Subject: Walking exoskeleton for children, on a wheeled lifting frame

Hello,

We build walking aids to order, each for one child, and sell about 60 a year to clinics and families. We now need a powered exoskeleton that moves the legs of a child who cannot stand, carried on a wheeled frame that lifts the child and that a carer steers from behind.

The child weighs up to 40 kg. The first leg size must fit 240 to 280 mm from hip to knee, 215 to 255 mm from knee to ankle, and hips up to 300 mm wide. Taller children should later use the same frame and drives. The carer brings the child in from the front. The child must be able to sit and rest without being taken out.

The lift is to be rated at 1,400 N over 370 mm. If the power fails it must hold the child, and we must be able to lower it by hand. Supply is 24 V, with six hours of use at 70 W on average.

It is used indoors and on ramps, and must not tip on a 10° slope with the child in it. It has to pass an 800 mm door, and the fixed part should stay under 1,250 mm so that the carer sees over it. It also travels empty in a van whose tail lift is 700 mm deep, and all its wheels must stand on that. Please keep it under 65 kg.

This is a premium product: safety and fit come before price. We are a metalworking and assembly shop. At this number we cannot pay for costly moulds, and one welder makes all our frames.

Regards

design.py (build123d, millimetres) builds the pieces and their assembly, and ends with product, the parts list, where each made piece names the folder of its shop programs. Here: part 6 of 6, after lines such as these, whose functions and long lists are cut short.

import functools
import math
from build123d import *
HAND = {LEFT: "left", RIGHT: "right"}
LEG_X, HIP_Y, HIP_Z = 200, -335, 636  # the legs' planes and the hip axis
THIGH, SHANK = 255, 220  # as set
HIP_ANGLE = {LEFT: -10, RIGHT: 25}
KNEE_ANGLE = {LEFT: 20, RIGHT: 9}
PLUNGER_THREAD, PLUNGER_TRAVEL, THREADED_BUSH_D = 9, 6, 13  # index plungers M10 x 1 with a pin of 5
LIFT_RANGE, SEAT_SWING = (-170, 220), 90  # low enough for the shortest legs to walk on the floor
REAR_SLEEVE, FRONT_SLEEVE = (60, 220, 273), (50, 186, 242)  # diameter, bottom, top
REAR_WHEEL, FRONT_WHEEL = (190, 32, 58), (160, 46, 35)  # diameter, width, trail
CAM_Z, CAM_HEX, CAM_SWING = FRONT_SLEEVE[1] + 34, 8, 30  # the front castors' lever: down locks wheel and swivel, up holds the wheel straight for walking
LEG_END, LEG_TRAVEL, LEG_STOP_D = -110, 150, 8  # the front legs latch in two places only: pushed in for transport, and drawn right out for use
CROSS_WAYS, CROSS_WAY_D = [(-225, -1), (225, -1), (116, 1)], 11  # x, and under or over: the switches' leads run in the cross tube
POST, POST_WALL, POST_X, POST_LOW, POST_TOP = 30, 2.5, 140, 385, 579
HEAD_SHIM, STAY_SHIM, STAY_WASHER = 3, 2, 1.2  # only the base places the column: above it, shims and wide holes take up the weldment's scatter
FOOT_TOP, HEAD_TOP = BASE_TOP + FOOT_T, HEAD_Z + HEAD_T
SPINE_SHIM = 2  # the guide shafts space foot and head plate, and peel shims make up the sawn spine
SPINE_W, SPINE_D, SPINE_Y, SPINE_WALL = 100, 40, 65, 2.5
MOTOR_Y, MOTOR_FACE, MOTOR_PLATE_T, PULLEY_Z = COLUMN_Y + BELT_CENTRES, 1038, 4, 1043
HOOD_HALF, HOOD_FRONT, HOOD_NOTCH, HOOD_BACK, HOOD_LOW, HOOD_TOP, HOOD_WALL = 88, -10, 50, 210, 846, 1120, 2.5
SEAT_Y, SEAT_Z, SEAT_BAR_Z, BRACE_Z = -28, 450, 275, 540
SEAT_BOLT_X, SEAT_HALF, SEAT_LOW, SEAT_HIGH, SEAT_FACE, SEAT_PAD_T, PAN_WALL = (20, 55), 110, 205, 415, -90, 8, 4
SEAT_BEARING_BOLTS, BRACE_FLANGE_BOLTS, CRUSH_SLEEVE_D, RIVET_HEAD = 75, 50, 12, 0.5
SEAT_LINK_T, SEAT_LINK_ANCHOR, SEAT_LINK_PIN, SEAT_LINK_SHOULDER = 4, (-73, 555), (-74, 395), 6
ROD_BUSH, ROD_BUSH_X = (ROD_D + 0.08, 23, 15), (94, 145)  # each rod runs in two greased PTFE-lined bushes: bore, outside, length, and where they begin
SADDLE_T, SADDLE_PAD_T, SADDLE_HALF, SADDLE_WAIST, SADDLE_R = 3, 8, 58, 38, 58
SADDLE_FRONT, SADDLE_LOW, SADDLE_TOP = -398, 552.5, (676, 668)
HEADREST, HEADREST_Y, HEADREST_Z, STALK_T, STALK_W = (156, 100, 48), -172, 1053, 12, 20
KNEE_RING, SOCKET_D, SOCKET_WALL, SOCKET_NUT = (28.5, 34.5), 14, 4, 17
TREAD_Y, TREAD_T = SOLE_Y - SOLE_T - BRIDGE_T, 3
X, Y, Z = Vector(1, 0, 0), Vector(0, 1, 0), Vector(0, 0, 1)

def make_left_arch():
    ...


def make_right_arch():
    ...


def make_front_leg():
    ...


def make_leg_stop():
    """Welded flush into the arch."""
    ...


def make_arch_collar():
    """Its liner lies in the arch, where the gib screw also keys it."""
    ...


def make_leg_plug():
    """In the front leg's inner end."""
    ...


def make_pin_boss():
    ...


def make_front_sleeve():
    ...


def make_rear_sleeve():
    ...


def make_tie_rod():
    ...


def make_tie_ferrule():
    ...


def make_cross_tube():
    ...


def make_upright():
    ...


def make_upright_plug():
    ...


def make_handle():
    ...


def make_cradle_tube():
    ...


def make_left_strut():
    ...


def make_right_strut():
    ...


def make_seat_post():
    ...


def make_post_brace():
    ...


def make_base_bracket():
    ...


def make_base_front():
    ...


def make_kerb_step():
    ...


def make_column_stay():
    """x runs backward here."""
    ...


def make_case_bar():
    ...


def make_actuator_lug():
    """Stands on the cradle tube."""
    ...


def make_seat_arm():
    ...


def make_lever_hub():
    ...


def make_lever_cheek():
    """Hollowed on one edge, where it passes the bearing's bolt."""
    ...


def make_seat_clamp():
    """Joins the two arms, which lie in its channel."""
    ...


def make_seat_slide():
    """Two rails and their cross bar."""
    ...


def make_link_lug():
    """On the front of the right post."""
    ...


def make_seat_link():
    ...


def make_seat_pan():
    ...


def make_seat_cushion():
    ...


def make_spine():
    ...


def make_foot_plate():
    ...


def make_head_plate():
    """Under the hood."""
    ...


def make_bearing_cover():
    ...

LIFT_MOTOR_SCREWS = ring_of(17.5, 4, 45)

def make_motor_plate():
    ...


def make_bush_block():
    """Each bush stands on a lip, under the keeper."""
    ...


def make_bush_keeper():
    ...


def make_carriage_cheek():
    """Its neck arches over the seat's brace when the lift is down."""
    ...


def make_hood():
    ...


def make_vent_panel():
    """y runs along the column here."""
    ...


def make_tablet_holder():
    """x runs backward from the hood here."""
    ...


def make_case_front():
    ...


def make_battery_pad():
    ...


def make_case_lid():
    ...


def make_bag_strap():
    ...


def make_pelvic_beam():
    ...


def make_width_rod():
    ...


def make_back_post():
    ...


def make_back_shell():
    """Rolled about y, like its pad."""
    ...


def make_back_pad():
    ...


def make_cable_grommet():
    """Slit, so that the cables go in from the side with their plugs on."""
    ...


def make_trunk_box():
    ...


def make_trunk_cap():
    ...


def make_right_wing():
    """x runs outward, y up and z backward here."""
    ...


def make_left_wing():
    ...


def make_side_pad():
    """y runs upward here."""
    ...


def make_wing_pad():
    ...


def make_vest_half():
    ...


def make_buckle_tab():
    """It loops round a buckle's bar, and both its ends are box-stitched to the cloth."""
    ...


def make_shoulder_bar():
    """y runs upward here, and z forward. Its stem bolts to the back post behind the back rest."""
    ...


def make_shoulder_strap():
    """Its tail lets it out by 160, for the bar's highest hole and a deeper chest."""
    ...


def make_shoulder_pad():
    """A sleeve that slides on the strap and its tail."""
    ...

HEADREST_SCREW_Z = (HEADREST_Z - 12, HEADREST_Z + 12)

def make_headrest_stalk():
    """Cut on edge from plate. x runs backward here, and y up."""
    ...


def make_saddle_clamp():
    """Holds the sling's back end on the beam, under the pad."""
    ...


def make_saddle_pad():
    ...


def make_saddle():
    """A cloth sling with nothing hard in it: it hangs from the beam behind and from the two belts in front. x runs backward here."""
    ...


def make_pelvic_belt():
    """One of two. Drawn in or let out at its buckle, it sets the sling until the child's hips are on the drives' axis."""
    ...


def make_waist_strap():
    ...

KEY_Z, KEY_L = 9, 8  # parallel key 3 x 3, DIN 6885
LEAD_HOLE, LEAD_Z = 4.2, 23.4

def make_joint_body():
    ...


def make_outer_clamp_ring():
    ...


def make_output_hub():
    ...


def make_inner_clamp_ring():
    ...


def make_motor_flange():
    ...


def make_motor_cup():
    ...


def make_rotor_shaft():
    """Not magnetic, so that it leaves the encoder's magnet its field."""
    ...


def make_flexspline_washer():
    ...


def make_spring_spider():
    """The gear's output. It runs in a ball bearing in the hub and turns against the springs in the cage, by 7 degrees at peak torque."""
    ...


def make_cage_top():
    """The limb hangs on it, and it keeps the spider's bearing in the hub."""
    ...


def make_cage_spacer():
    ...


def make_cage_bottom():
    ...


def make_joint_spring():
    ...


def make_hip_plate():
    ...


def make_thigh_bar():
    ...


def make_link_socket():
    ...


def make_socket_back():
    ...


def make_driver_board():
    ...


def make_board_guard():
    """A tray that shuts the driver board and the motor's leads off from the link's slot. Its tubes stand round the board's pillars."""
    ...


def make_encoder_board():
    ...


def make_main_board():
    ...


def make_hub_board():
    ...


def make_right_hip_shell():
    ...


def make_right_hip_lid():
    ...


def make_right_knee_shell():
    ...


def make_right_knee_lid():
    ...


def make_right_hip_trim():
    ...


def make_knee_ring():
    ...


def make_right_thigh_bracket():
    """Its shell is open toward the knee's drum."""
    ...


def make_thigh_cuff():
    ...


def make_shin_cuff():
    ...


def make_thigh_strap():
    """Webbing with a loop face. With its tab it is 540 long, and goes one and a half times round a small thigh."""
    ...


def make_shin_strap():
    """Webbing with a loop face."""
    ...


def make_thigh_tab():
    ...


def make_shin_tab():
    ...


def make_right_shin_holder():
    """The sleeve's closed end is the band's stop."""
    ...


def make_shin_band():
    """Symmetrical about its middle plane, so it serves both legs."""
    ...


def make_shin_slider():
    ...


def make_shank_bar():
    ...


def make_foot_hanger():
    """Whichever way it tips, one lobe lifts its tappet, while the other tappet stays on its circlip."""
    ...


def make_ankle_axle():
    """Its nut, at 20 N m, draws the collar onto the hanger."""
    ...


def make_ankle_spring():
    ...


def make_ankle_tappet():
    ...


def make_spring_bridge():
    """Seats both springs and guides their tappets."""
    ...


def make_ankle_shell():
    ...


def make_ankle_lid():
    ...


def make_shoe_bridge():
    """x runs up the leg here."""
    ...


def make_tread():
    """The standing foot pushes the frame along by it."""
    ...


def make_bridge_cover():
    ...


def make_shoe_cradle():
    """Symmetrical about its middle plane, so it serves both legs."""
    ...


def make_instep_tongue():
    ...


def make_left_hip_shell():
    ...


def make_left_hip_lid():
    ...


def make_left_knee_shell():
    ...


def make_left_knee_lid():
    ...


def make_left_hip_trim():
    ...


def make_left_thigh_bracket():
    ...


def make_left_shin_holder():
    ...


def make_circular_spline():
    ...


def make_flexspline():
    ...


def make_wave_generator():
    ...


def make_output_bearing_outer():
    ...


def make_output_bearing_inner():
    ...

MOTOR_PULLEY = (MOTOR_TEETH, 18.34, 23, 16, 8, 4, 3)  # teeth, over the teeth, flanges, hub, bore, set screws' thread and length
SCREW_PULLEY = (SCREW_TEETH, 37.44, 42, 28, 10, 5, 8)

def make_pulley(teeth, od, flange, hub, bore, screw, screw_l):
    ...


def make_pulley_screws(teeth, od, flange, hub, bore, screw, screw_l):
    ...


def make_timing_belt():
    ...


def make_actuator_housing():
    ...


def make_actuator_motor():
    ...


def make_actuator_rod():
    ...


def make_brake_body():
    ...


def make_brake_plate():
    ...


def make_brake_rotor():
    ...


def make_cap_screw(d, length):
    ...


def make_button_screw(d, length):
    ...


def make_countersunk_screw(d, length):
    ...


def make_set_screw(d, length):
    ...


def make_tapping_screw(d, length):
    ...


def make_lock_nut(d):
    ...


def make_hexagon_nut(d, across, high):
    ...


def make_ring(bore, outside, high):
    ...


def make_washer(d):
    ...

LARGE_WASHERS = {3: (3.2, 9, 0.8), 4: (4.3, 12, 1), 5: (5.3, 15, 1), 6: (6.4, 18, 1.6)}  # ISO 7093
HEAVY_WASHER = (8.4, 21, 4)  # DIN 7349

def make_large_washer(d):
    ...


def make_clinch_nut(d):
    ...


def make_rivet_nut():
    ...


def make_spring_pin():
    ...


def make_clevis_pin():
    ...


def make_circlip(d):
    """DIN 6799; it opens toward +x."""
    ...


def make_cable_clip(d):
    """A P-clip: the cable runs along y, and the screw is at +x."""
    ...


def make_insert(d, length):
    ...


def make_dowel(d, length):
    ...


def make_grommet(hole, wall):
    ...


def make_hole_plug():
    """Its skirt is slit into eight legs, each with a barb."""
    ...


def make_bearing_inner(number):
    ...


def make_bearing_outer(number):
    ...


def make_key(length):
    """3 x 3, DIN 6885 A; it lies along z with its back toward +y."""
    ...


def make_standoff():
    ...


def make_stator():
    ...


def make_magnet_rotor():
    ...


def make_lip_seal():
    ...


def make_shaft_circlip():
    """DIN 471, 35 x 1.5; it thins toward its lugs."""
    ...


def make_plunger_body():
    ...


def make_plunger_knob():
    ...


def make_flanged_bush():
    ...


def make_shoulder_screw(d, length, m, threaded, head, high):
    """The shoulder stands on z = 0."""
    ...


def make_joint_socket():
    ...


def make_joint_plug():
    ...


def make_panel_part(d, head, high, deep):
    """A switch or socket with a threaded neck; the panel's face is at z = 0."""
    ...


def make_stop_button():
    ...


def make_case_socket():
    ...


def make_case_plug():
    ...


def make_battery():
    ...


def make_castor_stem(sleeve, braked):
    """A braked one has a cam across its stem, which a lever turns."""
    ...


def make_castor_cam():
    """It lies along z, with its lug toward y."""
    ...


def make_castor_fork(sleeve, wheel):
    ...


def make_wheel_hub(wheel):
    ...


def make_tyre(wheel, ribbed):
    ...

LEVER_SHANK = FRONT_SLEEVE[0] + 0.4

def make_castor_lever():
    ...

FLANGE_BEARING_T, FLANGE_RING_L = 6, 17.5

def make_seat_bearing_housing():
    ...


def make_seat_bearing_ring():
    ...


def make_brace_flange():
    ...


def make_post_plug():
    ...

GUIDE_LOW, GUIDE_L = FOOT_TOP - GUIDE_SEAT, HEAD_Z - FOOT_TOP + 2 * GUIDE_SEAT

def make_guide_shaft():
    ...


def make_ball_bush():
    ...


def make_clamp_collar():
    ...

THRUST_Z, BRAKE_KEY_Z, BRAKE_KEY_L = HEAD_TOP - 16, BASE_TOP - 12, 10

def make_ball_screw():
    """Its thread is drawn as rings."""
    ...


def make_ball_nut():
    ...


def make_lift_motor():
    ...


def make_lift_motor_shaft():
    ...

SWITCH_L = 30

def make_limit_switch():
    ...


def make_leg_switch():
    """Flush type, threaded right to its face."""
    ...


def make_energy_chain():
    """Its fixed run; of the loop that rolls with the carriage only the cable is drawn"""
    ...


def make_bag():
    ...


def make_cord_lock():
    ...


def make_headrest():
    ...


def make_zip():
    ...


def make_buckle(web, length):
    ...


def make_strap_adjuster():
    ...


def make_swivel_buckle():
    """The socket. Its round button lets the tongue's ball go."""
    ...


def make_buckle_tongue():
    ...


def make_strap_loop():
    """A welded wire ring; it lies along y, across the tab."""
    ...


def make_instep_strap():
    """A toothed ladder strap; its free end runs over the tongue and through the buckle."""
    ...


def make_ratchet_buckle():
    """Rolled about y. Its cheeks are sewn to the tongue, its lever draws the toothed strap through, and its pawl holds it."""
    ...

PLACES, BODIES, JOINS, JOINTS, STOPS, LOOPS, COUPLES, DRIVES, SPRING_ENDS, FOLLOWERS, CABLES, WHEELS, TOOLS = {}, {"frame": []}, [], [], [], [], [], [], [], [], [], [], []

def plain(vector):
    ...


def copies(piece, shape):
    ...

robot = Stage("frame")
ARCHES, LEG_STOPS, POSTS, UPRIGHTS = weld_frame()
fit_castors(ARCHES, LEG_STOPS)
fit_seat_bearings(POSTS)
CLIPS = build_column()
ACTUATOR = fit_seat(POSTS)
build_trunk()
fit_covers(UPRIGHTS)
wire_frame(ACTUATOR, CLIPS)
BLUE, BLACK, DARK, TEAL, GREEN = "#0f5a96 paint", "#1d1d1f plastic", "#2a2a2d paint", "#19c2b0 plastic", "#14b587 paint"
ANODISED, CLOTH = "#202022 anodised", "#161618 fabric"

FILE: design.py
MADE = {
    ("aluminium 6061-T6", BLUE): ["Left arch", "Right arch", "Front leg", "Handle", "Cradle tube", "Left strut", "Right strut",
                                  "Cross tube", "Upright", "Upright plug", "Front sleeve", "Rear sleeve", "Pin boss", "Tie rod", "Tie ferrule", "Seat post", "Post brace", "Case bar", "Actuator lug", "Link lug", "Leg stop", "Kerb step", "Base front"],
    ("alloy steel 42CrMo4", BLUE): ["Seat arm"],
    ("structural steel S355", BLUE): ["Lever hub", "Lever cheek", "Seat link"],
    ("aluminium 5052-H32", BLUE): ["Base bracket", "Column stay", "Vent panel"],
    ("aluminium 5052-H32", ANODISED): ["Shoe bridge", "Left wing", "Right wing"],
    ("aluminium 6063-T6", "aluminium"): ["Spine"],
    ("aluminium 6063-T6", ANODISED): ["Pelvic beam"],
    ("aluminium 6061-T6", ANODISED): ["Foot plate", "Head plate", "Bush block", "Bush keeper", "Seat clamp", "Seat slide", "Carriage cheek", "Back post", "Bearing cover", "Motor plate", "Spring bridge",
                                      "Shoulder bar", "Headrest stalk", "Saddle clamp"],
    ("aluminium 7075-T6", ANODISED): ["Hip plate", "Thigh bar", "Shank bar", "Link socket", "Socket back", "Foot hanger", "Width rod", "Joint body", "Outer clamp ring", "Cage top", "Cage spacer", "Cage bottom", "Spring spider"],
    ("aluminium 7075-T6", "aluminium"): ["Inner clamp ring", "Output hub", "Motor flange", "Motor cup"],
    ("stainless steel 303", "steel"): ["Rotor shaft"],
    ("stainless steel 420", "steel"): ["Ankle tappet"],
    ("structural steel S355", "blackened steel"): ["Flexspline washer"],
    ("spring steel", "steel"): ["Joint spring", "Ankle spring"],
    ("PA12", DARK): ["Hood", *[f"{hand} {piece}" for hand in ("Left", "Right") for piece in ("hip shell", "hip lid", "knee shell", "knee lid")], "Ankle shell", "Ankle lid", "Trunk box", "Trunk cap", "Case front", "Case lid"],
    ("PA12", BLACK): ["Arch collar", "Leg plug", "Board guard", "Seat pan", "Tablet holder", "Back shell", "Shin band", "Shin slider", "Shoe cradle", "Bridge cover", *[f"{hand} {piece}" for hand in ("Left", "Right") for piece in ("thigh bracket", "shin holder")]],
    ("PA12", GREEN): ["Left hip trim", "Right hip trim", "Knee ring"],
    ("foam", CLOTH): ["Seat cushion", "Back pad", "Side pad", "Wing pad", "Shoulder pad", "Thigh cuff", "Shin cuff", "Saddle pad"],
    ("foam", "black rubber"): ["Battery pad"],
    ("fabric", CLOTH): ["Vest half", "Saddle", "Shoulder strap", "Pelvic belt", "Waist strap", "Thigh strap", "Shin strap", "Thigh tab", "Shin tab", "Instep tongue", "Buckle tab"],
    ("fabric", "#19c2b0 fabric"): ["Bag strap"],
    ("rubber EPDM", "black rubber"): ["Cable grommet", "Tread"],
    ("FR4", "black"): ["Driver board"],
    ("FR4", "green"): ["Encoder board", "Main board", "Hub board"],
    ("alloy steel 42CrMo4", "blackened steel"): ["Ankle axle"],
}
STANDARD = {"Cap screw": "ISO4762", "Button screw": "ISO7380", "Countersunk screw": "ISO10642", "Set screw": "ISO4026", "Tapping screw": "TAPPING", "Lock nut": "ISO10511", "Washer": "ISO7089", "Insert": "INSERT", "Dowel": "ISO2338", "Thin nut": "ISO4035", "Clinch nut": "CLINCH", "Circlip": "DIN6799"}


def thread(male, d, pitch, start, end):
    return {"male": male, "d": d, "pitch": pitch, "from": plain(start), "to": plain(end)}


def bought(name, material, finish, grams, *threads):
    return {"bought": name, "material": material, "finish": finish, "grams": grams, **({"threads": list(threads)} if threads else {})}


def bought_pieces():
    gear, roller = "strain wave reducer, cup component set 20, 160 to 1, 40 N m", "crossed roller bearing 70 x 100 x 13, split outer ring, 27.7 kN"
    motor, lift = "frameless brushless motor 50 x 8, 24 V 70 W, 0.16 N m", "planetary gear motor 42 mm, 24 V 50 W, 420 rpm, 0.8 N m, with encoder"
    screw, brake = "ball screw 16 x 5, 922 long, ends machined, with a hexagon socket of 5, with flange nut", "spring-applied brake 2 N m, 24 V, bore 10, 76 x 37, flange"
    actuator, plunger = "electric linear actuator with potentiometer and end switches, 24 V, 1500 N, holds 3000 N, 15 mm/s, stroke 150, 3 A", "index plunger M10x1, short, pin 5, travel 6"
    small, big = "timing pulley HTD 3M, 20 teeth, 9 mm belt, bore 8", "timing pulley HTD 3M, 40 teeth, 9 mm belt, bore 10"
    plug, case_plug, flange = "push-pull connector, 4 poles, 10 A, panel socket with plug", "rectangular connector, 18 poles, 16 A, panel socket with plug", "flange bearing unit, oval, bore 20, bolts 75"
    swivel = "push-button swivel buckle for a harness, 25 mm, with a ladder lock that clamps the strap, 1.5 kN"
    ratchet = "ratchet buckle with its toothed ladder strap 20 x 3, pitch 3.5, 210 long"
    pieces = {
        "Circular spline": bought(gear, "steel", "steel", 130), "Flexspline": bought(gear, "steel", "steel", 56),
        "Wave generator": bought(gear, "steel", "steel", 84), "Rotor washer": bought("mudguard washer 3.2 x 12 x 1", "stainless steel", "steel", 0.8),
        "Output bearing outer": bought(roller, "steel", "steel", 199.7), "Output bearing inner": bought(roller, "steel", "steel", 150.3),
        "Stator": bought(motor, "steel laminations, copper", "copper", 85), "Magnet rotor": bought(motor, "steel, magnets", "nickel", 24),
        "Lip seal": bought("rotary shaft seal 78 x 88 x 4, nbr", "rubber NBR", "black rubber", 6), "Encoder magnet": bought("encoder magnet 6 x 4, neodymium N35H, magnetised across its diameter", "neodymium", "nickel", 0.85),
        "Shaft circlip": {**bought("circlip for shafts DIN 471, 35 x 1.5", "spring steel", "blackened steel", 4.07), "flexible": True},
        "Flexspline screw": bought("socket cap screw M5 x 16, 12.9", "alloy steel 12.9", "blackened steel", 4, thread(True, 5, 0.8, (0, 0, 0), (0, 0, -16))),
        "Shaft key": bought("parallel key with round ends 3 x 3 x 8", "steel C45", "steel", 0.5), "Brake key": bought("parallel key with round ends 3 x 3 x 10", "steel C45", "steel", 0.7),
        "Standoff": bought("brass board pillar M3, 20 high, with stud", "brass", "brass", 4.3, thread(True, 3, 0.5, (0, 0, 0), (0, 0, -6)), thread(False, 3, 0.5, (0, 0, 20), (0, 0, 12))),
        "Joint socket": bought(plug, "brass", "nickel", 14, thread(True, SOCKET_D, 1, (0, 0, 0), (0, 0, -12))), "Joint plug": bought(plug, "brass", "nickel", 38),
        "Plunger body": bought(plunger, "steel", "blackened steel", 7, thread(True, 10, 1, (0, 0, 0), (0, 0, -PLUNGER_THREAD))),
        "Black plunger knob": bought(plunger, "steel pin with a pa6 knob", BLACK, 8), "Teal plunger knob": bought(plunger, "steel pin with a pa6 knob", TEAL, 8),
        "Threaded bush": bought("knurled heat-set bush M10x1, 13 x 9", "brass", "blackened steel", 4, thread(False, 10, 1, (0, 0, 0), (0, 0, PLUNGER_THREAD))),
        "Ankle bush": bought("PTFE-lined steel bush with flange, 10 x 12 x 7, flange 18", "mild steel strip with sintered bronze and PTFE lining", "steel", 2.87),
        "Link screw": bought("shoulder screw 5 x 6, M4, 12.9", "alloy steel 12.9", "blackened steel", 3.4, thread(True, 4, 0.7, (0, 0, 0), (0, 0, -8))),
        "Rotor screw": bought("socket cap screw M3 x 8, 12.9, with a thread-locking patch", "steel", "blackened steel", 0.9, thread(True, 3, 0.5, (0, 0, 0), (0, 0, -8))),
        "Rod bush": bought("PTFE-lined steel bush, 20 x 23 x 15", "mild steel strip with sintered bronze and PTFE lining", "steel", 11),
        "Clevis pin": bought("clevis pin 6 x 32 with a groove for a circlip", "steel", "zinc steel", 8.2), "Spring pin": bought("slotted spring pin ISO 8752 6 x 30, heavy duty, 26.04 kN", "spring steel", "blackened steel", 3.9),
        "Rivet nut": bought("blind rivet nut M4, reduced head, sheet 0.5-3, steel", "zinc steel", "zinc steel", 1.1, thread(False, 4, 0.7, (0, 0, -5.5), (0, 0, -10))),
        "Crush sleeve": bought("aluminium round spacer M6 x 30, plain, outside 12", "aluminium", "aluminium", 6.6),
        "Heavy washer": bought("heavy washer DIN7349 M8, 8.4 x 21 x 4", "steel", "zinc steel", 9.1),
        "Grommet": bought("rubber grommet for a 16 mm hole, 16 x 12, 2.5 mm panel", "rubber", "black rubber", 1), "Lead sleeve": bought("silicone sleeve grommet 4.1 x 3.4 x 4", "silicone", "black rubber", 0.1),
        "Lift motor": bought(lift, "steel", "blackened steel", 720, *[thread(False, 4, 0.7, (x, y, 0), (x, y, -8)) for x, y in LIFT_MOTOR_SCREWS]), "Lift motor shaft": bought(lift, "steel", "steel", 13),
        "Motor pulley": bought(small, "aluminium", "aluminium", 10.3, *[thread(False, 4, 0.7, way * 4 + Z * 3.75, way * 8 + Z * 3.75) for way in (X, Y)]),
        "Motor pulley screws": bought(small, "steel", "blackened steel", 0.48, *[thread(True, 4, 0.7, way * 4 + Z * 3.75, way * 7 + Z * 3.75) for way in (X, Y)]),
        "Screw pulley": bought(big, "aluminium", "aluminium", 45.7, *[thread(False, 5, 0.8, way * 5 + Z * 3.75, way * 14 + Z * 3.75) for way in (X, Y)]),
        "Screw pulley screws": bought(big, "steel", "blackened steel", 2, *[thread(True, 5, 0.8, way * 5 + Z * 3.75, way * 13 + Z * 3.75) for way in (X, Y)]),
        "Timing belt": {**bought("timing belt round-tooth 3 mm, 9 wide, endless, 294 long, 98 teeth", "rubber", "black rubber", 5.8), "flexible": True},
        "Motor spacer": bought("aluminium spacer 5.3 x 10 x 14", "aluminium", "aluminium", 2.1),
        "Ball screw": bought(screw, "steel", "steel", 1290, thread(True, 12, 1, (0, 0, HEAD_TOP - 1), (0, 0, HEAD_TOP + 13))), "Ball nut": bought(screw, "steel", "steel", 190),
        "Bearing nut": {"bought": "ISO4035 M12x1"},
        "Guide shaft": bought("hollow guide shaft 25 x 842, hardened, ends tapped M8", "hardened shaft steel", "chrome", 2020, *[thread(False, 8, 1.25, (0, 0, z), (0, 0, z + 22)) for z in (0, GUIDE_L - 22)]),
        "Ball bush": bought("linear ball bush 25 x 40 x 59", "steel", "steel", 220), "Clamp collar": bought("clamp collar, slit, 25 x 45 x 15", "aluminium", "aluminium", 45),
        "Brake body": bought(brake, "mild steel S235", "zinc steel", 638), "Brake plate": bought(brake, "mild steel S235", "steel", 126), "Brake rotor": bought(brake, "steel hub, aluminium disc with linings", "black", 53),
        "Limit switch": bought("inductive proximity switch M8x1, 24 V, range 2 mm on all metals", "brass", "nickel", 12, thread(True, 8, 1, (0, 0, -1), (0, 0, -30))),
        "Leg switch": bought("inductive proximity switch M8x1, flush, 24 V, normally closed, range 3 mm on all metals", "brass", "nickel", 12, thread(True, 8, 1, (0, 0, 0), (0, 0, SWITCH_L))),
        "Small grommet": bought("rubber grommet for an 11 mm hole, 11 x 7, 3 mm panel", "rubber", "black rubber", 0.5),
        "Energy chain": bought("energy chain 30 x 18, pitch 20, 16 links, with end bracket", "PA6-GF30", BLACK, 95),
        "Actuator housing": bought(actuator, "aluminium", DARK, 520), "Actuator motor": bought(actuator, "steel", DARK, 420), "Actuator rod": bought(actuator, "stainless steel", "steel", 300),
        "Seat bearing housing": bought(flange, "zinc", DARK, 150), "Seat bearing ring": bought(flange, "steel", "steel", 70, thread(False, 5, 0.8, (10, 0, FLANGE_RING_L - 4), (15, 0, FLANGE_RING_L - 4))),
        "Brace flange": bought("tube flange for a tube of 20, oval, bolts 50", "aluminium", DARK, 18), "Post plug": bought("ribbed tube end plug for tube 30 x 30 x 2.5", "LDPE", BLACK, 6),
        "Castor lever": bought("brake lever with an 8 mm hexagon shank for a central-locking castor, 45 long", "zinc", DARK, 40, thread(False, 4, 0.7, (0, 0, -LEVER_SHANK), (0, 0, 10 - LEVER_SHANK))),
        "Leg gib screw": bought("set screw M10x1 x 14 with a nylon tip and a locking patch", "steel", "blackened steel", 6, thread(True, 10, 1, (0, 0, 0), (0, 0, -12))),
        "Head shim": bought("laminated shim 9 x 30 x 3, peels in layers of 0.1", "aluminium", "aluminium", 5.2), "Stay shim": bought("laminated shim 4.3 x 16 x 2, peels in layers of 0.1", "aluminium", "aluminium", 1),
        "Spine shim": bought("laminated shim 6.4 x 12 x 2, peels in layers of 0.1", "aluminium", "aluminium", 0.4),
        "Stay washer": bought("mudguard washer 4.3 x 16 x 1.2", "stainless steel", "steel", 1.7), "Hole plug": {**bought("snap-in hole plug for a 16 mm hole, panel to 3", "PA6", BLACK, 1), "flexible": True},
        "Battery": bought("lithium-ion pack 24 V 530 Wh, 30 A, with protection board and thermistor", "ABS", "#30507a plastic", 3000),
        "Case socket": bought(case_plug, "PA6", BLACK, 18), "Case plug": bought(case_plug, "PA6", BLACK, 30),
        "Stop button": bought("emergency stop button 22 mm, twist release, 2 NC, 24 V", "PA6", "red plastic", 50, thread(True, 22, 1.5, (0, 0, 0), (0, 0, -20))),
        "Main switch": bought("latching push switch 19 mm, 24 V 5 A", "stainless steel", "steel", 28, thread(True, 19, 1, (0, 0, 0), (0, 0, -12))),
        "Charging socket": bought("charging socket 12 mm, 2 poles, 5 A", "brass", "nickel", 9, thread(True, 12, 1, (0, 0, 0), (0, 0, -12))),
        "Bag": bought("accessory bag, polyester, 256 x 144 x 190", "fabric", CLOTH, 320), "Cord lock": bought("cord lock with pull", "acetal", TEAL, 3),
        "Headrest": bought("wheelchair headrest pad 156 x 100, foam on a plate tapped M5", "foam on aluminium", CLOTH, 190, *[thread(False, 5, 0.8, (0, z - HEADREST_Z, 0), (0, z - HEADREST_Z, 10)) for z in HEADREST_SCREW_Z]),
        "Zip": bought("open-ended zip, 104 long", "fabric", TEAL, 3), "Strap adjuster": bought("ladder-lock buckle 25 mm with two bars, clamps the strap", "acetal", BLACK, 4), "Bag buckle": bought("ladder-lock buckle 25 mm", "acetal", BLACK, 4),
        "Strap loop": bought("welded strap loop 50 mm, wire 3", "steel", "blackened steel", 6), "Ratchet buckle": bought(ratchet, "PA6", BLACK, 9),
        "Instep strap": bought(ratchet, "TPU", BLACK, 14),
        "Belt buckle": bought(swivel, "PA6-GF30", BLACK, 11), "Vest buckle": bought(swivel, "PA6-GF30", BLACK, 11), "Buckle tongue": bought(swivel, "stainless steel pin in pa6-gf30", BLACK, 7),
    }
    for d, pitch, grams in ((12, 1, 1.4), (SOCKET_D, 1, 2.4), (19, 1, 3.4), (22, 1.5, 5)):
        pieces[f"Panel nut M{d}"] = bought(f"panel nut M{d}x{pitch}", "brass", "nickel", grams, thread(False, d, pitch, (0, 0, 0), (0, 0, 3)))
    for end, name, tyre, grams in (("Front", "central-locking stem castor with total brake and direction lock, wheel 160 x 46, stem 20, 80 kg", "#2b2a29 rubber", (150, 260, 170, 330)), ("Rear", "stem castor, wheel 190 x 32, stem 20, 80 kg", "#77746e rubber", (150, 290, 210, 260))):
        for piece, material, finish, g in zip(("castor stem", "castor fork", "wheel hub", "tyre"), ("steel", "PA6-GF30", "PA6-GF30", "rubber"), ("blackened steel", BLACK, BLACK, tyre), grams):
            pieces[f"{end} {piece}"] = bought(name, material, finish, g)
    pieces["Front castor cam"] = {**pieces["Front castor stem"], "grams": 7}
    for d, grams in ((3, 0.35), (4, 0.77), (5, 1.21), (6, 2.79)):
        pieces[f"Large washer M{d}"] = bought(f"large or penny washer ISO7093 M{d}, {LARGE_WASHERS[d][1]} x {LARGE_WASHERS[d][2]}, zinc steel", "mild steel", "zinc steel", grams)
    for d, grams in ((4, 0.55), (6, 0.65), (8, 0.75)):
        pieces[f"Cable clip {d}"] = {**bought(f"nylon P-clip {d} mm, 10 wide, M4, black", "PA6", BLACK, grams), "flexible": True}
    for ring, grams in (("inner", 6), ("outer", 14)):
        pieces.update({f"Bearing {number} {ring}": {"bought": f"BEARING {number}"} for number in (688, 6801, 6000)})
        pieces[f"Bearing 7001 {ring}"] = bought("angular contact ball bearing 7001, 12 x 28 x 8", "steel", "steel", grams)
        pieces[f"Bearing 61807 {ring}"] = bought("sealed ball bearing 61807-2RS, 35 x 47 x 7", "steel", "steel", grams + 5)
    for piece in PLACES:
        kind, _, size = piece.rpartition(" ")
        if kind in STANDARD:
            pieces[piece] = {"bought": f"{STANDARD[kind]} {size}"}
    return pieces


STANCE_DROP, STANCE_STEP = 462, 50  # the standing ankle goes back level, so far below the hip, and the lift stands still in walking
SWING = [(10, 62), (30, 70), (36, 45)]  # hip and knee lift the foot clear, while the ankle's springs hold it square
SEATING, RESTING = (88, 85, 0), (75, 105, 0)  # the legs let the seat swing up; then they hang back, and the hips hold less than their rated torque
REST_LIFT = SEAT_Z + SEAT_Y - SEAT_FACE + SEAT_PAD_T - SADDLE_LOW + SADDLE_T  # the sling then lies slack on the cushion, and the seat has the child's weight


def legs_at(left, right):
    drawn = {"hip": HIP_ANGLE, "knee": KNEE_ANGLE, "ankle": dict.fromkeys(HAND, 0)}
    return {f"{hand} {joint}": round(angle - drawn[joint][side], 1) for (side, hand), pose in zip(HAND.items(), (left, right)) for joint, angle in zip(drawn, pose)}


def standing(ahead):
    """Hip, knee and ankle that set the foot flat on the floor, so far ahead of the hip."""
    reach = math.hypot(STANCE_DROP, ahead)
    knee = math.acos((reach ** 2 - THIGH ** 2 - SHANK ** 2) / (2 * THIGH * SHANK))
    hip = math.atan2(ahead, STANCE_DROP) + math.asin(SHANK * math.sin(knee) / reach)
    return [math.degrees(angle) for angle in (hip, knee, knee - hip)]


def stride():
    """The frame rolls on as the standing foot goes back."""
    gait = [standing(STANCE_STEP * k) for k in range(2, -3, -1)] + [(*pose, 0) for pose in SWING]
    yield {"move": legs_at(gait[0], gait[4]), "seconds": 0.4}
    yield {"move": {"lift": STANCE_DROP - TREAD_Y + TREAD_T + 1.5 - HIP_Z}, "seconds": 0.6}
    for k in range(1, len(gait) + 1):
        yield {"move": {**legs_at(gait[k - len(gait)], gait[k - 4]), "roll": STANCE_STEP * k}, "seconds": 0.33}


def on_both(joint, value):
    return {f"{hand} {joint}": value for hand in HAND.values()}


if __name__ == "__main__":
    assembly = Compound(children=[
        *copies("Cross tube", make_cross_tube()),  # Cross tube
        *copies("Left arch", make_left_arch()),  # Left arch
        *copies("Rear sleeve", make_rear_sleeve()),  # Rear sleeve
        *copies("Leg stop", make_leg_stop()),  # Leg stop
        *copies("Pin boss", make_pin_boss()),  # Pin boss
        *copies("Upright", make_upright()),  # Upright
        *copies("Upright plug", make_upright_plug()),  # Upright plug
        *copies("Right arch", make_right_arch()),  # Right arch
        *copies("Tie rod", make_tie_rod()),  # Tie rod
        *copies("Tie ferrule", make_tie_ferrule()),  # Tie ferrule
        *copies("Handle", make_handle()),  # Handle
        *copies("Cradle tube", make_cradle_tube()),  # Cradle tube
        *copies("Left strut", make_left_strut()),  # Left strut
        *copies("Seat post", make_seat_post()),  # Seat post
        *copies("Right strut", make_right_strut()),  # Right strut
        *copies("Base bracket", make_base_bracket()),  # Base bracket
        *copies("Base front", make_base_front()),  # Base front
        *copies("Kerb step", make_kerb_step()),  # Kerb step
        *copies("Column stay", make_column_stay()),  # Column stay
        *copies("Case bar", make_case_bar()),  # Case bar
        *copies("Actuator lug", make_actuator_lug()),  # Actuator lug
        *copies("Link lug", make_link_lug()),  # Link lug
        *copies("Arch collar", make_arch_collar()),  # Arch collar
        *copies("Leg plug", make_leg_plug()),  # Leg plug
        *copies("Leg gib screw", make_set_screw(10, 14)),  # Leg gib screw
        *copies("Front leg", make_front_leg()),  # Front leg
        *copies("Front sleeve", make_front_sleeve()),  # Front sleeve
        *copies("Front tyre", make_tyre(FRONT_WHEEL, False)),  # Front tyre
        *copies("Front castor stem", make_castor_stem(FRONT_SLEEVE, True)),  # Front castor stem
        *copies("Front castor cam", make_castor_cam()),  # Front castor cam
        *copies("Front castor fork", make_castor_fork(FRONT_SLEEVE, FRONT_WHEEL)),  # Front castor fork
        *copies("Front wheel hub", make_wheel_hub(FRONT_WHEEL)),  # Front wheel hub
        *copies("Button screw M6x20", make_button_screw(6, 20)),  # Button screw M6x20
        *copies("Castor lever", make_castor_lever()),  # Castor lever
        *copies("Large washer M4", make_large_washer(4)),  # Large washer M4
        *copies("Plunger body", make_plunger_body()),  # Plunger body
        *copies("Teal plunger knob", make_plunger_knob()),  # Teal plunger knob
        *copies("Leg switch", make_leg_switch()),  # Leg switch
        *copies("Small grommet", make_grommet(CROSS_WAY_D, 3)),  # Small grommet
        *copies("Rear tyre", make_tyre(REAR_WHEEL, True)),  # Rear tyre
        *copies("Rear castor stem", make_castor_stem(REAR_SLEEVE, False)),  # Rear castor stem
        *copies("Rear castor fork", make_castor_fork(REAR_SLEEVE, REAR_WHEEL)),  # Rear castor fork
        *copies("Rear wheel hub", make_wheel_hub(REAR_WHEEL)),  # Rear wheel hub
        *copies("Button screw M6x25", make_button_screw(6, 25)),  # Button screw M6x25
        *copies("Rivet nut", make_rivet_nut()),  # Rivet nut
        *copies("Crush sleeve", make_ring(6.4, CRUSH_SLEEVE_D, POST)),  # Crush sleeve
        *copies("Seat bearing housing", make_seat_bearing_housing()),  # Seat bearing housing
        *copies("Seat bearing ring", make_seat_bearing_ring()),  # Seat bearing ring
        *copies("Large washer M6", make_large_washer(6)),  # Large washer M6
        *copies("Button screw M6x50", make_button_screw(6, 50)),  # Button screw M6x50
        *copies("Washer M6", make_washer(6)),  # Washer M6
        *copies("Lock nut M6", make_lock_nut(6)),  # Lock nut M6
        *copies("Spine", make_spine()),  # Spine
        *copies("Limit switch", make_limit_switch()),  # Limit switch
        *copies("Thin nut M8x1", make_hexagon_nut(8, 13, 4)),  # Thin nut M8x1
        *copies("Energy chain", make_energy_chain()),  # Energy chain
        *copies("Button screw M4x8", make_button_screw(4, 8)),  # Button screw M4x8
        *copies("Vent panel", make_vent_panel()),  # Vent panel
        *copies("Clinch nut M4", make_clinch_nut(4)),  # Clinch nut M4
        *copies("Foot plate", make_foot_plate()),  # Foot plate
        *copies("Countersunk screw M6x30", make_countersunk_screw(6, 30)),  # Countersunk screw M6x30
        *copies("Bearing 6000 outer", make_bearing_outer(6000)),  # Bearing 6000 outer
        *copies("Bearing 6000 inner", make_bearing_inner(6000)),  # Bearing 6000 inner
        *copies("Guide shaft", make_guide_shaft()),  # Guide shaft
        *copies("Countersunk screw M8x25", make_countersunk_screw(8, 25)),  # Countersunk screw M8x25
        *copies("Clamp collar", make_clamp_collar()),  # Clamp collar
        *copies("Bush block", make_bush_block()),  # Bush block
        *copies("Ball bush", make_ball_bush()),  # Ball bush
        *copies("Bush keeper", make_bush_keeper()),  # Bush keeper
        *copies("Countersunk screw M4x10", make_countersunk_screw(4, 10)),  # Countersunk screw M4x10
        *copies("Ball screw", make_ball_screw()),  # Ball screw
        *copies("Ball nut", make_ball_nut()),  # Ball nut
        *copies("Cap screw M5x20", make_cap_screw(5, 20)),  # Cap screw M5x20
        *copies("Carriage cheek", make_carriage_cheek()),  # Carriage cheek
        *copies("Spine shim", make_ring(6.4, 12, SPINE_SHIM)),  # Spine shim
        *copies("Head plate", make_head_plate()),  # Head plate
        *copies("Cap screw M6x35", make_cap_screw(6, 35)),  # Cap screw M6x35
        *copies("Cap screw M8x30", make_cap_screw(8, 30)),  # Cap screw M8x30
        *copies("Bearing 7001 outer", make_bearing_outer(7001)),  # Bearing 7001 outer
        *copies("Bearing 7001 inner", make_bearing_inner(7001)),  # Bearing 7001 inner
        *copies("Bearing nut", make_hexagon_nut(12, 18, 6)),  # Bearing nut
        *copies("Bearing cover", make_bearing_cover()),  # Bearing cover
        *copies("Cap screw M4x12", make_cap_screw(4, 12)),  # Cap screw M4x12
        *copies("Screw pulley", make_pulley(*SCREW_PULLEY)),  # Screw pulley
        *copies("Screw pulley screws", make_pulley_screws(*SCREW_PULLEY)),  # Screw pulley screws
        *copies("Motor spacer", make_ring(5.3, 10, MOTOR_FACE - HEAD_TOP)),  # Motor spacer
        *copies("Lift motor", make_lift_motor()),  # Lift motor
        *copies("Lift motor shaft", make_lift_motor_shaft()),  # Lift motor shaft
        *copies("Motor plate", make_motor_plate()),  # Motor plate
        *copies("Motor pulley", make_pulley(*MOTOR_PULLEY)),  # Motor pulley
        *copies("Motor pulley screws", make_pulley_screws(*MOTOR_PULLEY)),  # Motor pulley screws
        *copies("Cap screw M5x30", make_cap_screw(5, 30)),  # Cap screw M5x30
        *copies("Timing belt", make_timing_belt()),  # Timing belt

        *copies("Brake key", make_key(BRAKE_KEY_L)),  # Brake key
        *copies("Brake body", make_brake_body()),  # Brake body
        *copies("Brake plate", make_brake_plate()),  # Brake plate
        *copies("Brake rotor", make_brake_rotor()),  # Brake rotor
        *copies("Cap screw M4x45", make_cap_screw(4, 45)),  # Cap screw M4x45
        *copies("Cap screw M6x16", make_cap_screw(6, 16)),  # Cap screw M6x16
        *copies("Head shim", make_ring(9, 30, HEAD_SHIM)),  # Head shim
        *copies("Cap screw M8x40", make_cap_screw(8, 40)),  # Cap screw M8x40
        *copies("Stay shim", make_ring(4.3, 16, STAY_SHIM)),  # Stay shim
        *copies("Stay washer", make_ring(4.3, 16, STAY_WASHER)),  # Stay washer
        *copies("Button screw M4x12", make_button_screw(4, 12)),  # Button screw M4x12
        *copies("Grommet", make_grommet(16, SPINE_WALL)),  # Grommet
        *copies("Cable clip 8", make_cable_clip(8)),  # Cable clip 8
        *copies("Cable clip 6", make_cable_clip(6)),  # Cable clip 6
        *copies("Cable clip 4", make_cable_clip(4)),  # Cable clip 4
        *copies("Post brace", make_post_brace()),  # Post brace
        *copies("Seat link", make_seat_link()),  # Seat link
        *copies("Brace flange", make_brace_flange()),  # Brace flange
        *copies("Button screw M4x16", make_button_screw(4, 16)),  # Button screw M4x16
        *copies("Post plug", make_post_plug()),  # Post plug
        *copies("Seat arm", make_seat_arm()),  # Seat arm
        *copies("Set screw M5x5", make_set_screw(5, 5)),  # Set screw M5x5
        *copies("Lever hub", make_lever_hub()),  # Lever hub
        *copies("Lever cheek", make_lever_cheek()),  # Lever cheek
        *copies("Spring pin", make_spring_pin()),  # Spring pin
        *copies("Seat clamp", make_seat_clamp()),  # Seat clamp
        *copies("Seat slide", make_seat_slide()),  # Seat slide
        *copies("Countersunk screw M6x60", make_countersunk_screw(6, 60)),  # Countersunk screw M6x60
        *copies("Seat pan", make_seat_pan()),  # Seat pan
        *copies("Insert M4x8", make_insert(4, 8)),  # Insert M4x8
        *copies("Seat cushion", make_seat_cushion()),  # Seat cushion
        *copies("Link screw", make_shoulder_screw(5, SEAT_LINK_SHOULDER, 4, 8, 9, 4)),  # Link screw
        *copies("Actuator housing", make_actuator_housing()),  # Actuator housing
        *copies("Actuator motor", make_actuator_motor()),  # Actuator motor
        *copies("Actuator rod", make_actuator_rod()),  # Actuator rod
        *copies("Clevis pin", make_clevis_pin()),  # Clevis pin
        *copies("Circlip 5", make_circlip(5)),  # Circlip 5
        *copies("Pelvic beam", make_pelvic_beam()),  # Pelvic beam
        *copies("Rod bush", make_ring(ROD_BUSH[0], ROD_BUSH[1] + 0.04, ROD_BUSH[2])),  # Rod bush
        *copies("Cap screw M6x45", make_cap_screw(6, 45)),  # Cap screw M6x45
        *copies("Cap screw M6x25", make_cap_screw(6, 25)),  # Cap screw M6x25
        *copies("Hip plate", make_hip_plate()),  # Hip plate
        *copies("Joint body", make_joint_body()),  # Joint body
        *copies("Inner clamp ring", make_inner_clamp_ring()),  # Inner clamp ring
        *copies("Output bearing outer", make_output_bearing_outer()),  # Output bearing outer
        *copies("Output bearing inner", make_output_bearing_inner()),  # Output bearing inner
        *copies("Output hub", make_output_hub()),  # Output hub
        *copies("Outer clamp ring", make_outer_clamp_ring()),  # Outer clamp ring
        *copies("Lip seal", make_lip_seal()),  # Lip seal
        *copies("Countersunk screw M4x35", make_countersunk_screw(4, 35)),  # Countersunk screw M4x35
        *copies("Cage top", make_cage_top()),  # Cage top
        *copies("Bearing 61807 outer", make_bearing_outer(61807)),  # Bearing 61807 outer
        *copies("Bearing 61807 inner", make_bearing_inner(61807)),  # Bearing 61807 inner
        *copies("Countersunk screw M3x25", make_countersunk_screw(3, 25)),  # Countersunk screw M3x25
        *copies("Spring spider", make_spring_spider()),  # Spring spider
        *copies("Shaft circlip", make_shaft_circlip()),  # Shaft circlip
        *copies("Flexspline", make_flexspline()),  # Flexspline
        *copies("Flexspline washer", make_flexspline_washer()),  # Flexspline washer
        *copies("Flexspline screw", make_cap_screw(5, 16)),  # Flexspline screw
        *copies("Cap screw M3x25", make_cap_screw(3, 25)),  # Cap screw M3x25
        *copies("Circular spline", make_circular_spline()),  # Circular spline
        *copies("Joint spring", make_joint_spring()),  # Joint spring
        *copies("Cage spacer", make_cage_spacer()),  # Cage spacer
        *copies("Cage bottom", make_cage_bottom()),  # Cage bottom
        *copies("Encoder magnet", make_dowel(6, 4)),  # Encoder magnet
        *copies("Countersunk screw M3x16", make_countersunk_screw(3, 16)),  # Countersunk screw M3x16
        *copies("Motor flange", make_motor_flange()),  # Motor flange
        *copies("Bearing 6801 outer", make_bearing_outer(6801)),  # Bearing 6801 outer
        *copies("Bearing 6801 inner", make_bearing_inner(6801)),  # Bearing 6801 inner
        *copies("Rotor shaft", make_rotor_shaft()),  # Rotor shaft
        *copies("Magnet rotor", make_magnet_rotor()),  # Magnet rotor
        *copies("Shaft key", make_key(KEY_L)),  # Shaft key
        *copies("Wave generator", make_wave_generator()),  # Wave generator
        *copies("Rotor washer", make_ring(3.2, 12, 1)),  # Rotor washer
        *copies("Rotor screw", make_cap_screw(3, 8)),  # Rotor screw
        *copies("Motor cup", make_motor_cup()),  # Motor cup
        *copies("Bearing 688 outer", make_bearing_outer(688)),  # Bearing 688 outer
        *copies("Bearing 688 inner", make_bearing_inner(688)),  # Bearing 688 inner
        *copies("Stator", make_stator()),  # Stator
        *copies("Lead sleeve", make_ring(3.4, LEAD_HOLE - 0.1, 4)),  # Lead sleeve
        *copies("Encoder board", make_encoder_board()),  # Encoder board
        *copies("Cap screw M2.5x5", make_cap_screw(2.5, 5)),  # Cap screw M2.5x5
        *copies("Standoff", make_standoff()),  # Standoff
        *copies("Board guard", make_board_guard()),  # Board guard
        *copies("Driver board", make_driver_board()),  # Driver board
        *copies("Button screw M3x6", make_button_screw(3, 6)),  # Button screw M3x6
        *copies("Link socket", make_link_socket()),  # Link socket
        *copies("Socket back", make_socket_back()),  # Socket back
        *copies("Countersunk screw M4x20", make_countersunk_screw(4, 20)),  # Countersunk screw M4x20
        *copies("Cap screw M5x25", make_cap_screw(5, 25)),  # Cap screw M5x25
        *copies("Left hip shell", make_left_hip_shell()),  # Left hip shell
        *copies("Insert M3x6", make_insert(3, 6)),  # Insert M3x6
        *copies("Left hip trim", make_left_hip_trim()),  # Left hip trim
        *copies("Tapping screw 2.9x9.5", make_tapping_screw(2.9, 9.5)),  # Tapping screw 2.9x9.5
        *copies("Panel nut M14", make_hexagon_nut(SOCKET_D, SOCKET_NUT, 3)),  # Panel nut M14
        *copies("Joint socket", make_joint_socket()),  # Joint socket
        *copies("Joint plug", make_joint_plug()),  # Joint plug
        *copies("Left hip lid", make_left_hip_lid()),  # Left hip lid
        *copies("Tapping screw 2.2x6.5", make_tapping_screw(2.2, 6.5)),  # Tapping screw 2.2x6.5
        *copies("Thigh bar", make_thigh_bar()),  # Thigh bar
        *copies("Left knee shell", make_left_knee_shell()),  # Left knee shell
        *copies("Knee ring", make_knee_ring()),  # Knee ring
        *copies("Left knee lid", make_left_knee_lid()),  # Left knee lid
        *copies("Shank bar", make_shank_bar()),  # Shank bar
        *copies("Ankle bush", make_flanged_bush()),  # Ankle bush
        *copies("Foot hanger", make_foot_hanger()),  # Foot hanger
        *copies("Dowel 8x20", make_dowel(8, 20)),  # Dowel 8x20
        *copies("Ankle axle", make_ankle_axle()),  # Ankle axle
        *copies("Thin nut M12x1", make_hexagon_nut(12, 18, 6)),  # Thin nut M12x1
        *copies("Spring bridge", make_spring_bridge()),  # Spring bridge
        *copies("Ankle spring", make_ankle_spring()),  # Ankle spring
        *copies("Ankle tappet", make_ankle_tappet()),  # Ankle tappet
        *copies("Circlip 6", make_circlip(6)),  # Circlip 6
        *copies("Cap screw M4x25", make_cap_screw(4, 25)),  # Cap screw M4x25
        *copies("Ankle shell", make_ankle_shell()),  # Ankle shell
        *copies("Ankle lid", make_ankle_lid()),  # Ankle lid
        *copies("Tapping screw 2.9x25", make_tapping_screw(2.9, 25)),  # Tapping screw 2.9x25
        *copies("Shoe bridge", make_shoe_bridge()),  # Shoe bridge
        *copies("Bridge cover", make_bridge_cover()),  # Bridge cover
        *copies("Tread", make_tread()),  # Tread
        *copies("Shoe cradle", make_shoe_cradle()),  # Shoe cradle
        *copies("Countersunk screw M4x12", make_countersunk_screw(4, 12)),  # Countersunk screw M4x12
        *copies("Insert M3x4", make_insert(3, 4)),  # Insert M3x4
        *copies("Instep tongue", make_instep_tongue()),  # Instep tongue
        *copies("Instep strap", make_instep_strap()),  # Instep strap
        *copies("Ratchet buckle", make_ratchet_buckle()),  # Ratchet buckle
        *copies("Large washer M3", make_large_washer(3)),  # Large washer M3
        *copies("Button screw M3x8", make_button_screw(3, 8)),  # Button screw M3x8
        *copies("Black plunger knob", make_plunger_knob()),  # Black plunger knob
        *copies("Left shin holder", make_left_shin_holder()),  # Left shin holder
        *copies("Countersunk screw M5x16", make_countersunk_screw(5, 16)),  # Countersunk screw M5x16
        *copies("Threaded bush", make_ring(10, THREADED_BUSH_D, PLUNGER_THREAD)),  # Threaded bush
        *copies("Shin slider", make_shin_slider()),  # Shin slider
        *copies("Shin cuff", make_shin_cuff()),  # Shin cuff
        *copies("Shin strap", make_shin_strap()),  # Shin strap
        *copies("Strap loop", make_strap_loop()),  # Strap loop
        *copies("Shin tab", make_shin_tab()),  # Shin tab
        *copies("Shin band", make_shin_band()),  # Shin band
        *copies("Width rod", make_width_rod()),  # Width rod
        *copies("Heavy washer", make_ring(*HEAVY_WASHER)),  # Heavy washer
        *copies("Button screw M8x20", make_button_screw(8, 20)),  # Button screw M8x20
        *copies("Left thigh bracket", make_left_thigh_bracket()),  # Left thigh bracket
        *copies("Cap screw M5x16", make_cap_screw(5, 16)),  # Cap screw M5x16
        *copies("Thigh cuff", make_thigh_cuff()),  # Thigh cuff
        *copies("Thigh strap", make_thigh_strap()),  # Thigh strap
        *copies("Thigh tab", make_thigh_tab()),  # Thigh tab
        *copies("Right hip shell", make_right_hip_shell()),  # Right hip shell
        *copies("Right hip trim", make_right_hip_trim()),  # Right hip trim
        *copies("Right hip lid", make_right_hip_lid()),  # Right hip lid
        *copies("Right knee shell", make_right_knee_shell()),  # Right knee shell
        *copies("Right knee lid", make_right_knee_lid()),  # Right knee lid
        *copies("Right shin holder", make_right_shin_holder()),  # Right shin holder
        *copies("Right thigh bracket", make_right_thigh_bracket()),  # Right thigh bracket
        *copies("Back post", make_back_post()),  # Back post
        *copies("Cap screw M6x20", make_cap_screw(6, 20)),  # Cap screw M6x20
        *copies("Trunk box", make_trunk_box()),  # Trunk box
        *copies("Insert M5x9", make_insert(5, 9)),  # Insert M5x9
        *copies("Cable grommet", make_cable_grommet()),  # Cable grommet
        *copies("Hub board", make_hub_board()),  # Hub board
        *copies("Trunk cap", make_trunk_cap()),  # Trunk cap
        *copies("Left wing", make_left_wing()),  # Left wing
        *copies("Right wing", make_right_wing()),  # Right wing
        *copies("Button screw M6x12", make_button_screw(6, 12)),  # Button screw M6x12
        *copies("Headrest", make_headrest()),  # Headrest
        *copies("Headrest stalk", make_headrest_stalk()),  # Headrest stalk
        *copies("Button screw M5x12", make_button_screw(5, 12)),  # Button screw M5x12
        *copies("Shoulder bar", make_shoulder_bar()),  # Shoulder bar
        *copies("Button screw M5x20", make_button_screw(5, 20)),  # Button screw M5x20
        *copies("Button screw M5x30", make_button_screw(5, 30)),  # Button screw M5x30
        *copies("Back shell", make_back_shell()),  # Back shell
        *copies("Back pad", make_back_pad()),  # Back pad
        *copies("Wing pad", make_wing_pad()),  # Wing pad
        *copies("Side pad", make_side_pad()),  # Side pad
        *copies("Waist strap", make_waist_strap()),  # Waist strap
        *copies("Large washer M5", make_large_washer(5)),  # Large washer M5
        *copies("Saddle", make_saddle()),  # Saddle
        *copies("Saddle clamp", make_saddle_clamp()),  # Saddle clamp
        *copies("Saddle pad", make_saddle_pad()),  # Saddle pad
        *copies("Lock nut M5", make_lock_nut(5)),  # Lock nut M5
        *copies("Pelvic belt", make_pelvic_belt()),  # Pelvic belt
        *copies("Belt buckle", make_swivel_buckle()),  # Belt buckle
        *copies("Buckle tongue", make_buckle_tongue()),  # Buckle tongue
        *copies("Buckle tab", make_buckle_tab()),  # Buckle tab
        *copies("Zip", make_zip()),  # Zip
        *copies("Vest half", make_vest_half()),  # Vest half
        *copies("Vest buckle", make_swivel_buckle()),  # Vest buckle
        *copies("Shoulder strap", make_shoulder_strap()),  # Shoulder strap
        *copies("Shoulder pad", make_shoulder_pad()),  # Shoulder pad
        *copies("Strap adjuster", make_strap_adjuster()),  # Strap adjuster
        *copies("Hood", make_hood()),  # Hood
        *copies("Hole plug", make_hole_plug()),  # Hole plug
        *copies("Stop button", make_stop_button()),  # Stop button
        *copies("Panel nut M22", make_hexagon_nut(22, 26, 3)),  # Panel nut M22
        *copies("Tablet holder", make_tablet_holder()),  # Tablet holder
        *copies("Lock nut M4", make_lock_nut(4)),  # Lock nut M4
        *copies("Case front", make_case_front()),  # Case front
        *copies("Case socket", make_case_socket()),  # Case socket
        *copies("Case plug", make_case_plug()),  # Case plug
        *copies("Button screw M5x10", make_button_screw(5, 10)),  # Button screw M5x10
        *copies("Main board", make_main_board()),  # Main board
        *copies("Battery", make_battery()),  # Battery
        *copies("Case lid", make_case_lid()),  # Case lid
        *copies("Battery pad", make_battery_pad()),  # Battery pad
        *copies("Main switch", make_panel_part(19, 22, 3, 34)),  # Main switch
        *copies("Panel nut M19", make_hexagon_nut(19, 22, 3)),  # Panel nut M19
        *copies("Charging socket", make_panel_part(12, 15, 3, 20)),  # Charging socket
        *copies("Panel nut M12", make_hexagon_nut(12, 14, 3)),  # Panel nut M12
        *copies("Cap screw M4x16", make_cap_screw(4, 16)),  # Cap screw M4x16
        *copies("Washer M4", make_washer(4)),  # Washer M4
        *copies("Bag", make_bag()),  # Bag
        *copies("Bag strap", make_bag_strap()),  # Bag strap
        *copies("Bag buckle", make_buckle(25, 22)),  # Bag buckle
        *copies("Cord lock", make_cord_lock()),  # Cord lock
    ])

    product = {
        "name": "Pediatric walking exoskeleton on a wheeled lifting frame",
        "yearly": 60,
        "pieces": {**{piece: {"folder": piece.lower().replace(" ", "_"), "material": material, "finish": finish} for (material, finish), pieces in MADE.items() for piece in pieces}, **bought_pieces()},
        "bodies": BODIES,
        "joins": JOINS,
        "joints": JOINTS,
        "stops": STOPS,
        "loops": LOOPS,
        "couples": COUPLES,
        "followers": FOLLOWERS,
        "springs": SPRING_ENDS,
        "drives": DRIVES,
        "tools": TOOLS,
        "rolls": {"along": [0, -1, 0], "wheels": WHEELS},
        # Supply rails
        #   24 V logic, 2 A: battery (24 V, 30 A), main fuse, logic fuse and main switch; it feeds the main board's 12 V and 3.3 V regulators, and the limit and leg switches.
        #   24 V drive, 29 A at peak: from the main fuse through two stop relays in series, each with its coil on one contact of the stop button. The first closes onto 22 ohms,
        #   which charge the drivers' capacitors with 1.1 A; the second then bridges them. The controller reads both coils, the rail between the relays and the drive rail, and
        #   does not start if a contact has stuck. The legs get 20 A, each joint behind a 10 A fuse on the hub board; each driver board makes its own 12 V and 3.3 V from it.
        #   24 V motors, 8.6 A at peak: from the drive rail through a 10 A fuse, for lift and seat.
        #   Charging, 4 A: charging socket, 5 A fuse and blocking diode on the main board, main fuse, battery.
        # Loads
        #   Hip and knee motors, 3.2 A rated and 9.5 A at peak: three-phase bridge on each driver board; main board, left case plug, energy chain, hub board, joint cable, joint plug.
        #   Rotor and limb encoders, 3.3 V: inputs of the same driver board, by the two grey leads in each drum. The drivers talk to the main board over CAN, in the same cables.
        #   Lift motor (5 A at peak) with its encoder, and seat actuator (3 A): H bridges on the main board; right case plug.
        #   The actuator's potentiometer, 3.3 V: an input of the main board, in the actuator's cable. It gives the seat's angle at power-up, and so locks lift and hips against it.
        #   Lift brake, 0.62 A, open only while powered: low-side switch and a 1 A fuse on the motors' rail, so a stop closes it; right case plug, lead through the spine.
        #   Limit switches and stop button: inputs of the main board; right case plug.
        #   Front leg switches, 24 V: two inputs of the main board; left case plug. Each conducts only while its leg is right out, so a broken lead reads as a leg pushed in.
        #   Until both conduct, the controller keeps lift, seat, hips and knees locked and tells the carer not to put a child in.
        "cables": CABLES,
        "order": robot.steps,
        "show": [
            {"move": on_both("front leg pin", PLUNGER_TRAVEL), "seconds": 0.1},
            {"move": {**on_both("front leg", LEG_TRAVEL), **on_both("castor brake", CAM_SWING)}, "seconds": 0.5},
            {"move": on_both("front leg pin", 0), "seconds": 0.1},
            *stride(),
            {"move": {"lift": -20}, "seconds": 0.4},
            {"move": {**legs_at(SEATING, SEATING), **on_both("castor brake", -CAM_SWING), "lift": 100}, "seconds": 0.9},
            {"move": {"seat": SEAT_SWING}, "seconds": 1},
            {"move": {**legs_at(RESTING, RESTING), "lift": REST_LIFT}, "seconds": 0.8},
        ],
        "carries": [{"on": ["Saddle-1"], "newtons": 400}],
        "spec": {"grams": 57500, "size": [1030, 660, HOOD_TOP], "volts": 24, "watts": 70, "run_hours": 6,
                 "work": [{"drive": "lift", "by": "motor", "out": "lift", "travel": LIFT_RANGE[1] - LIFT_RANGE[0], "newtons": 400, "rated": 1400}]},
    }
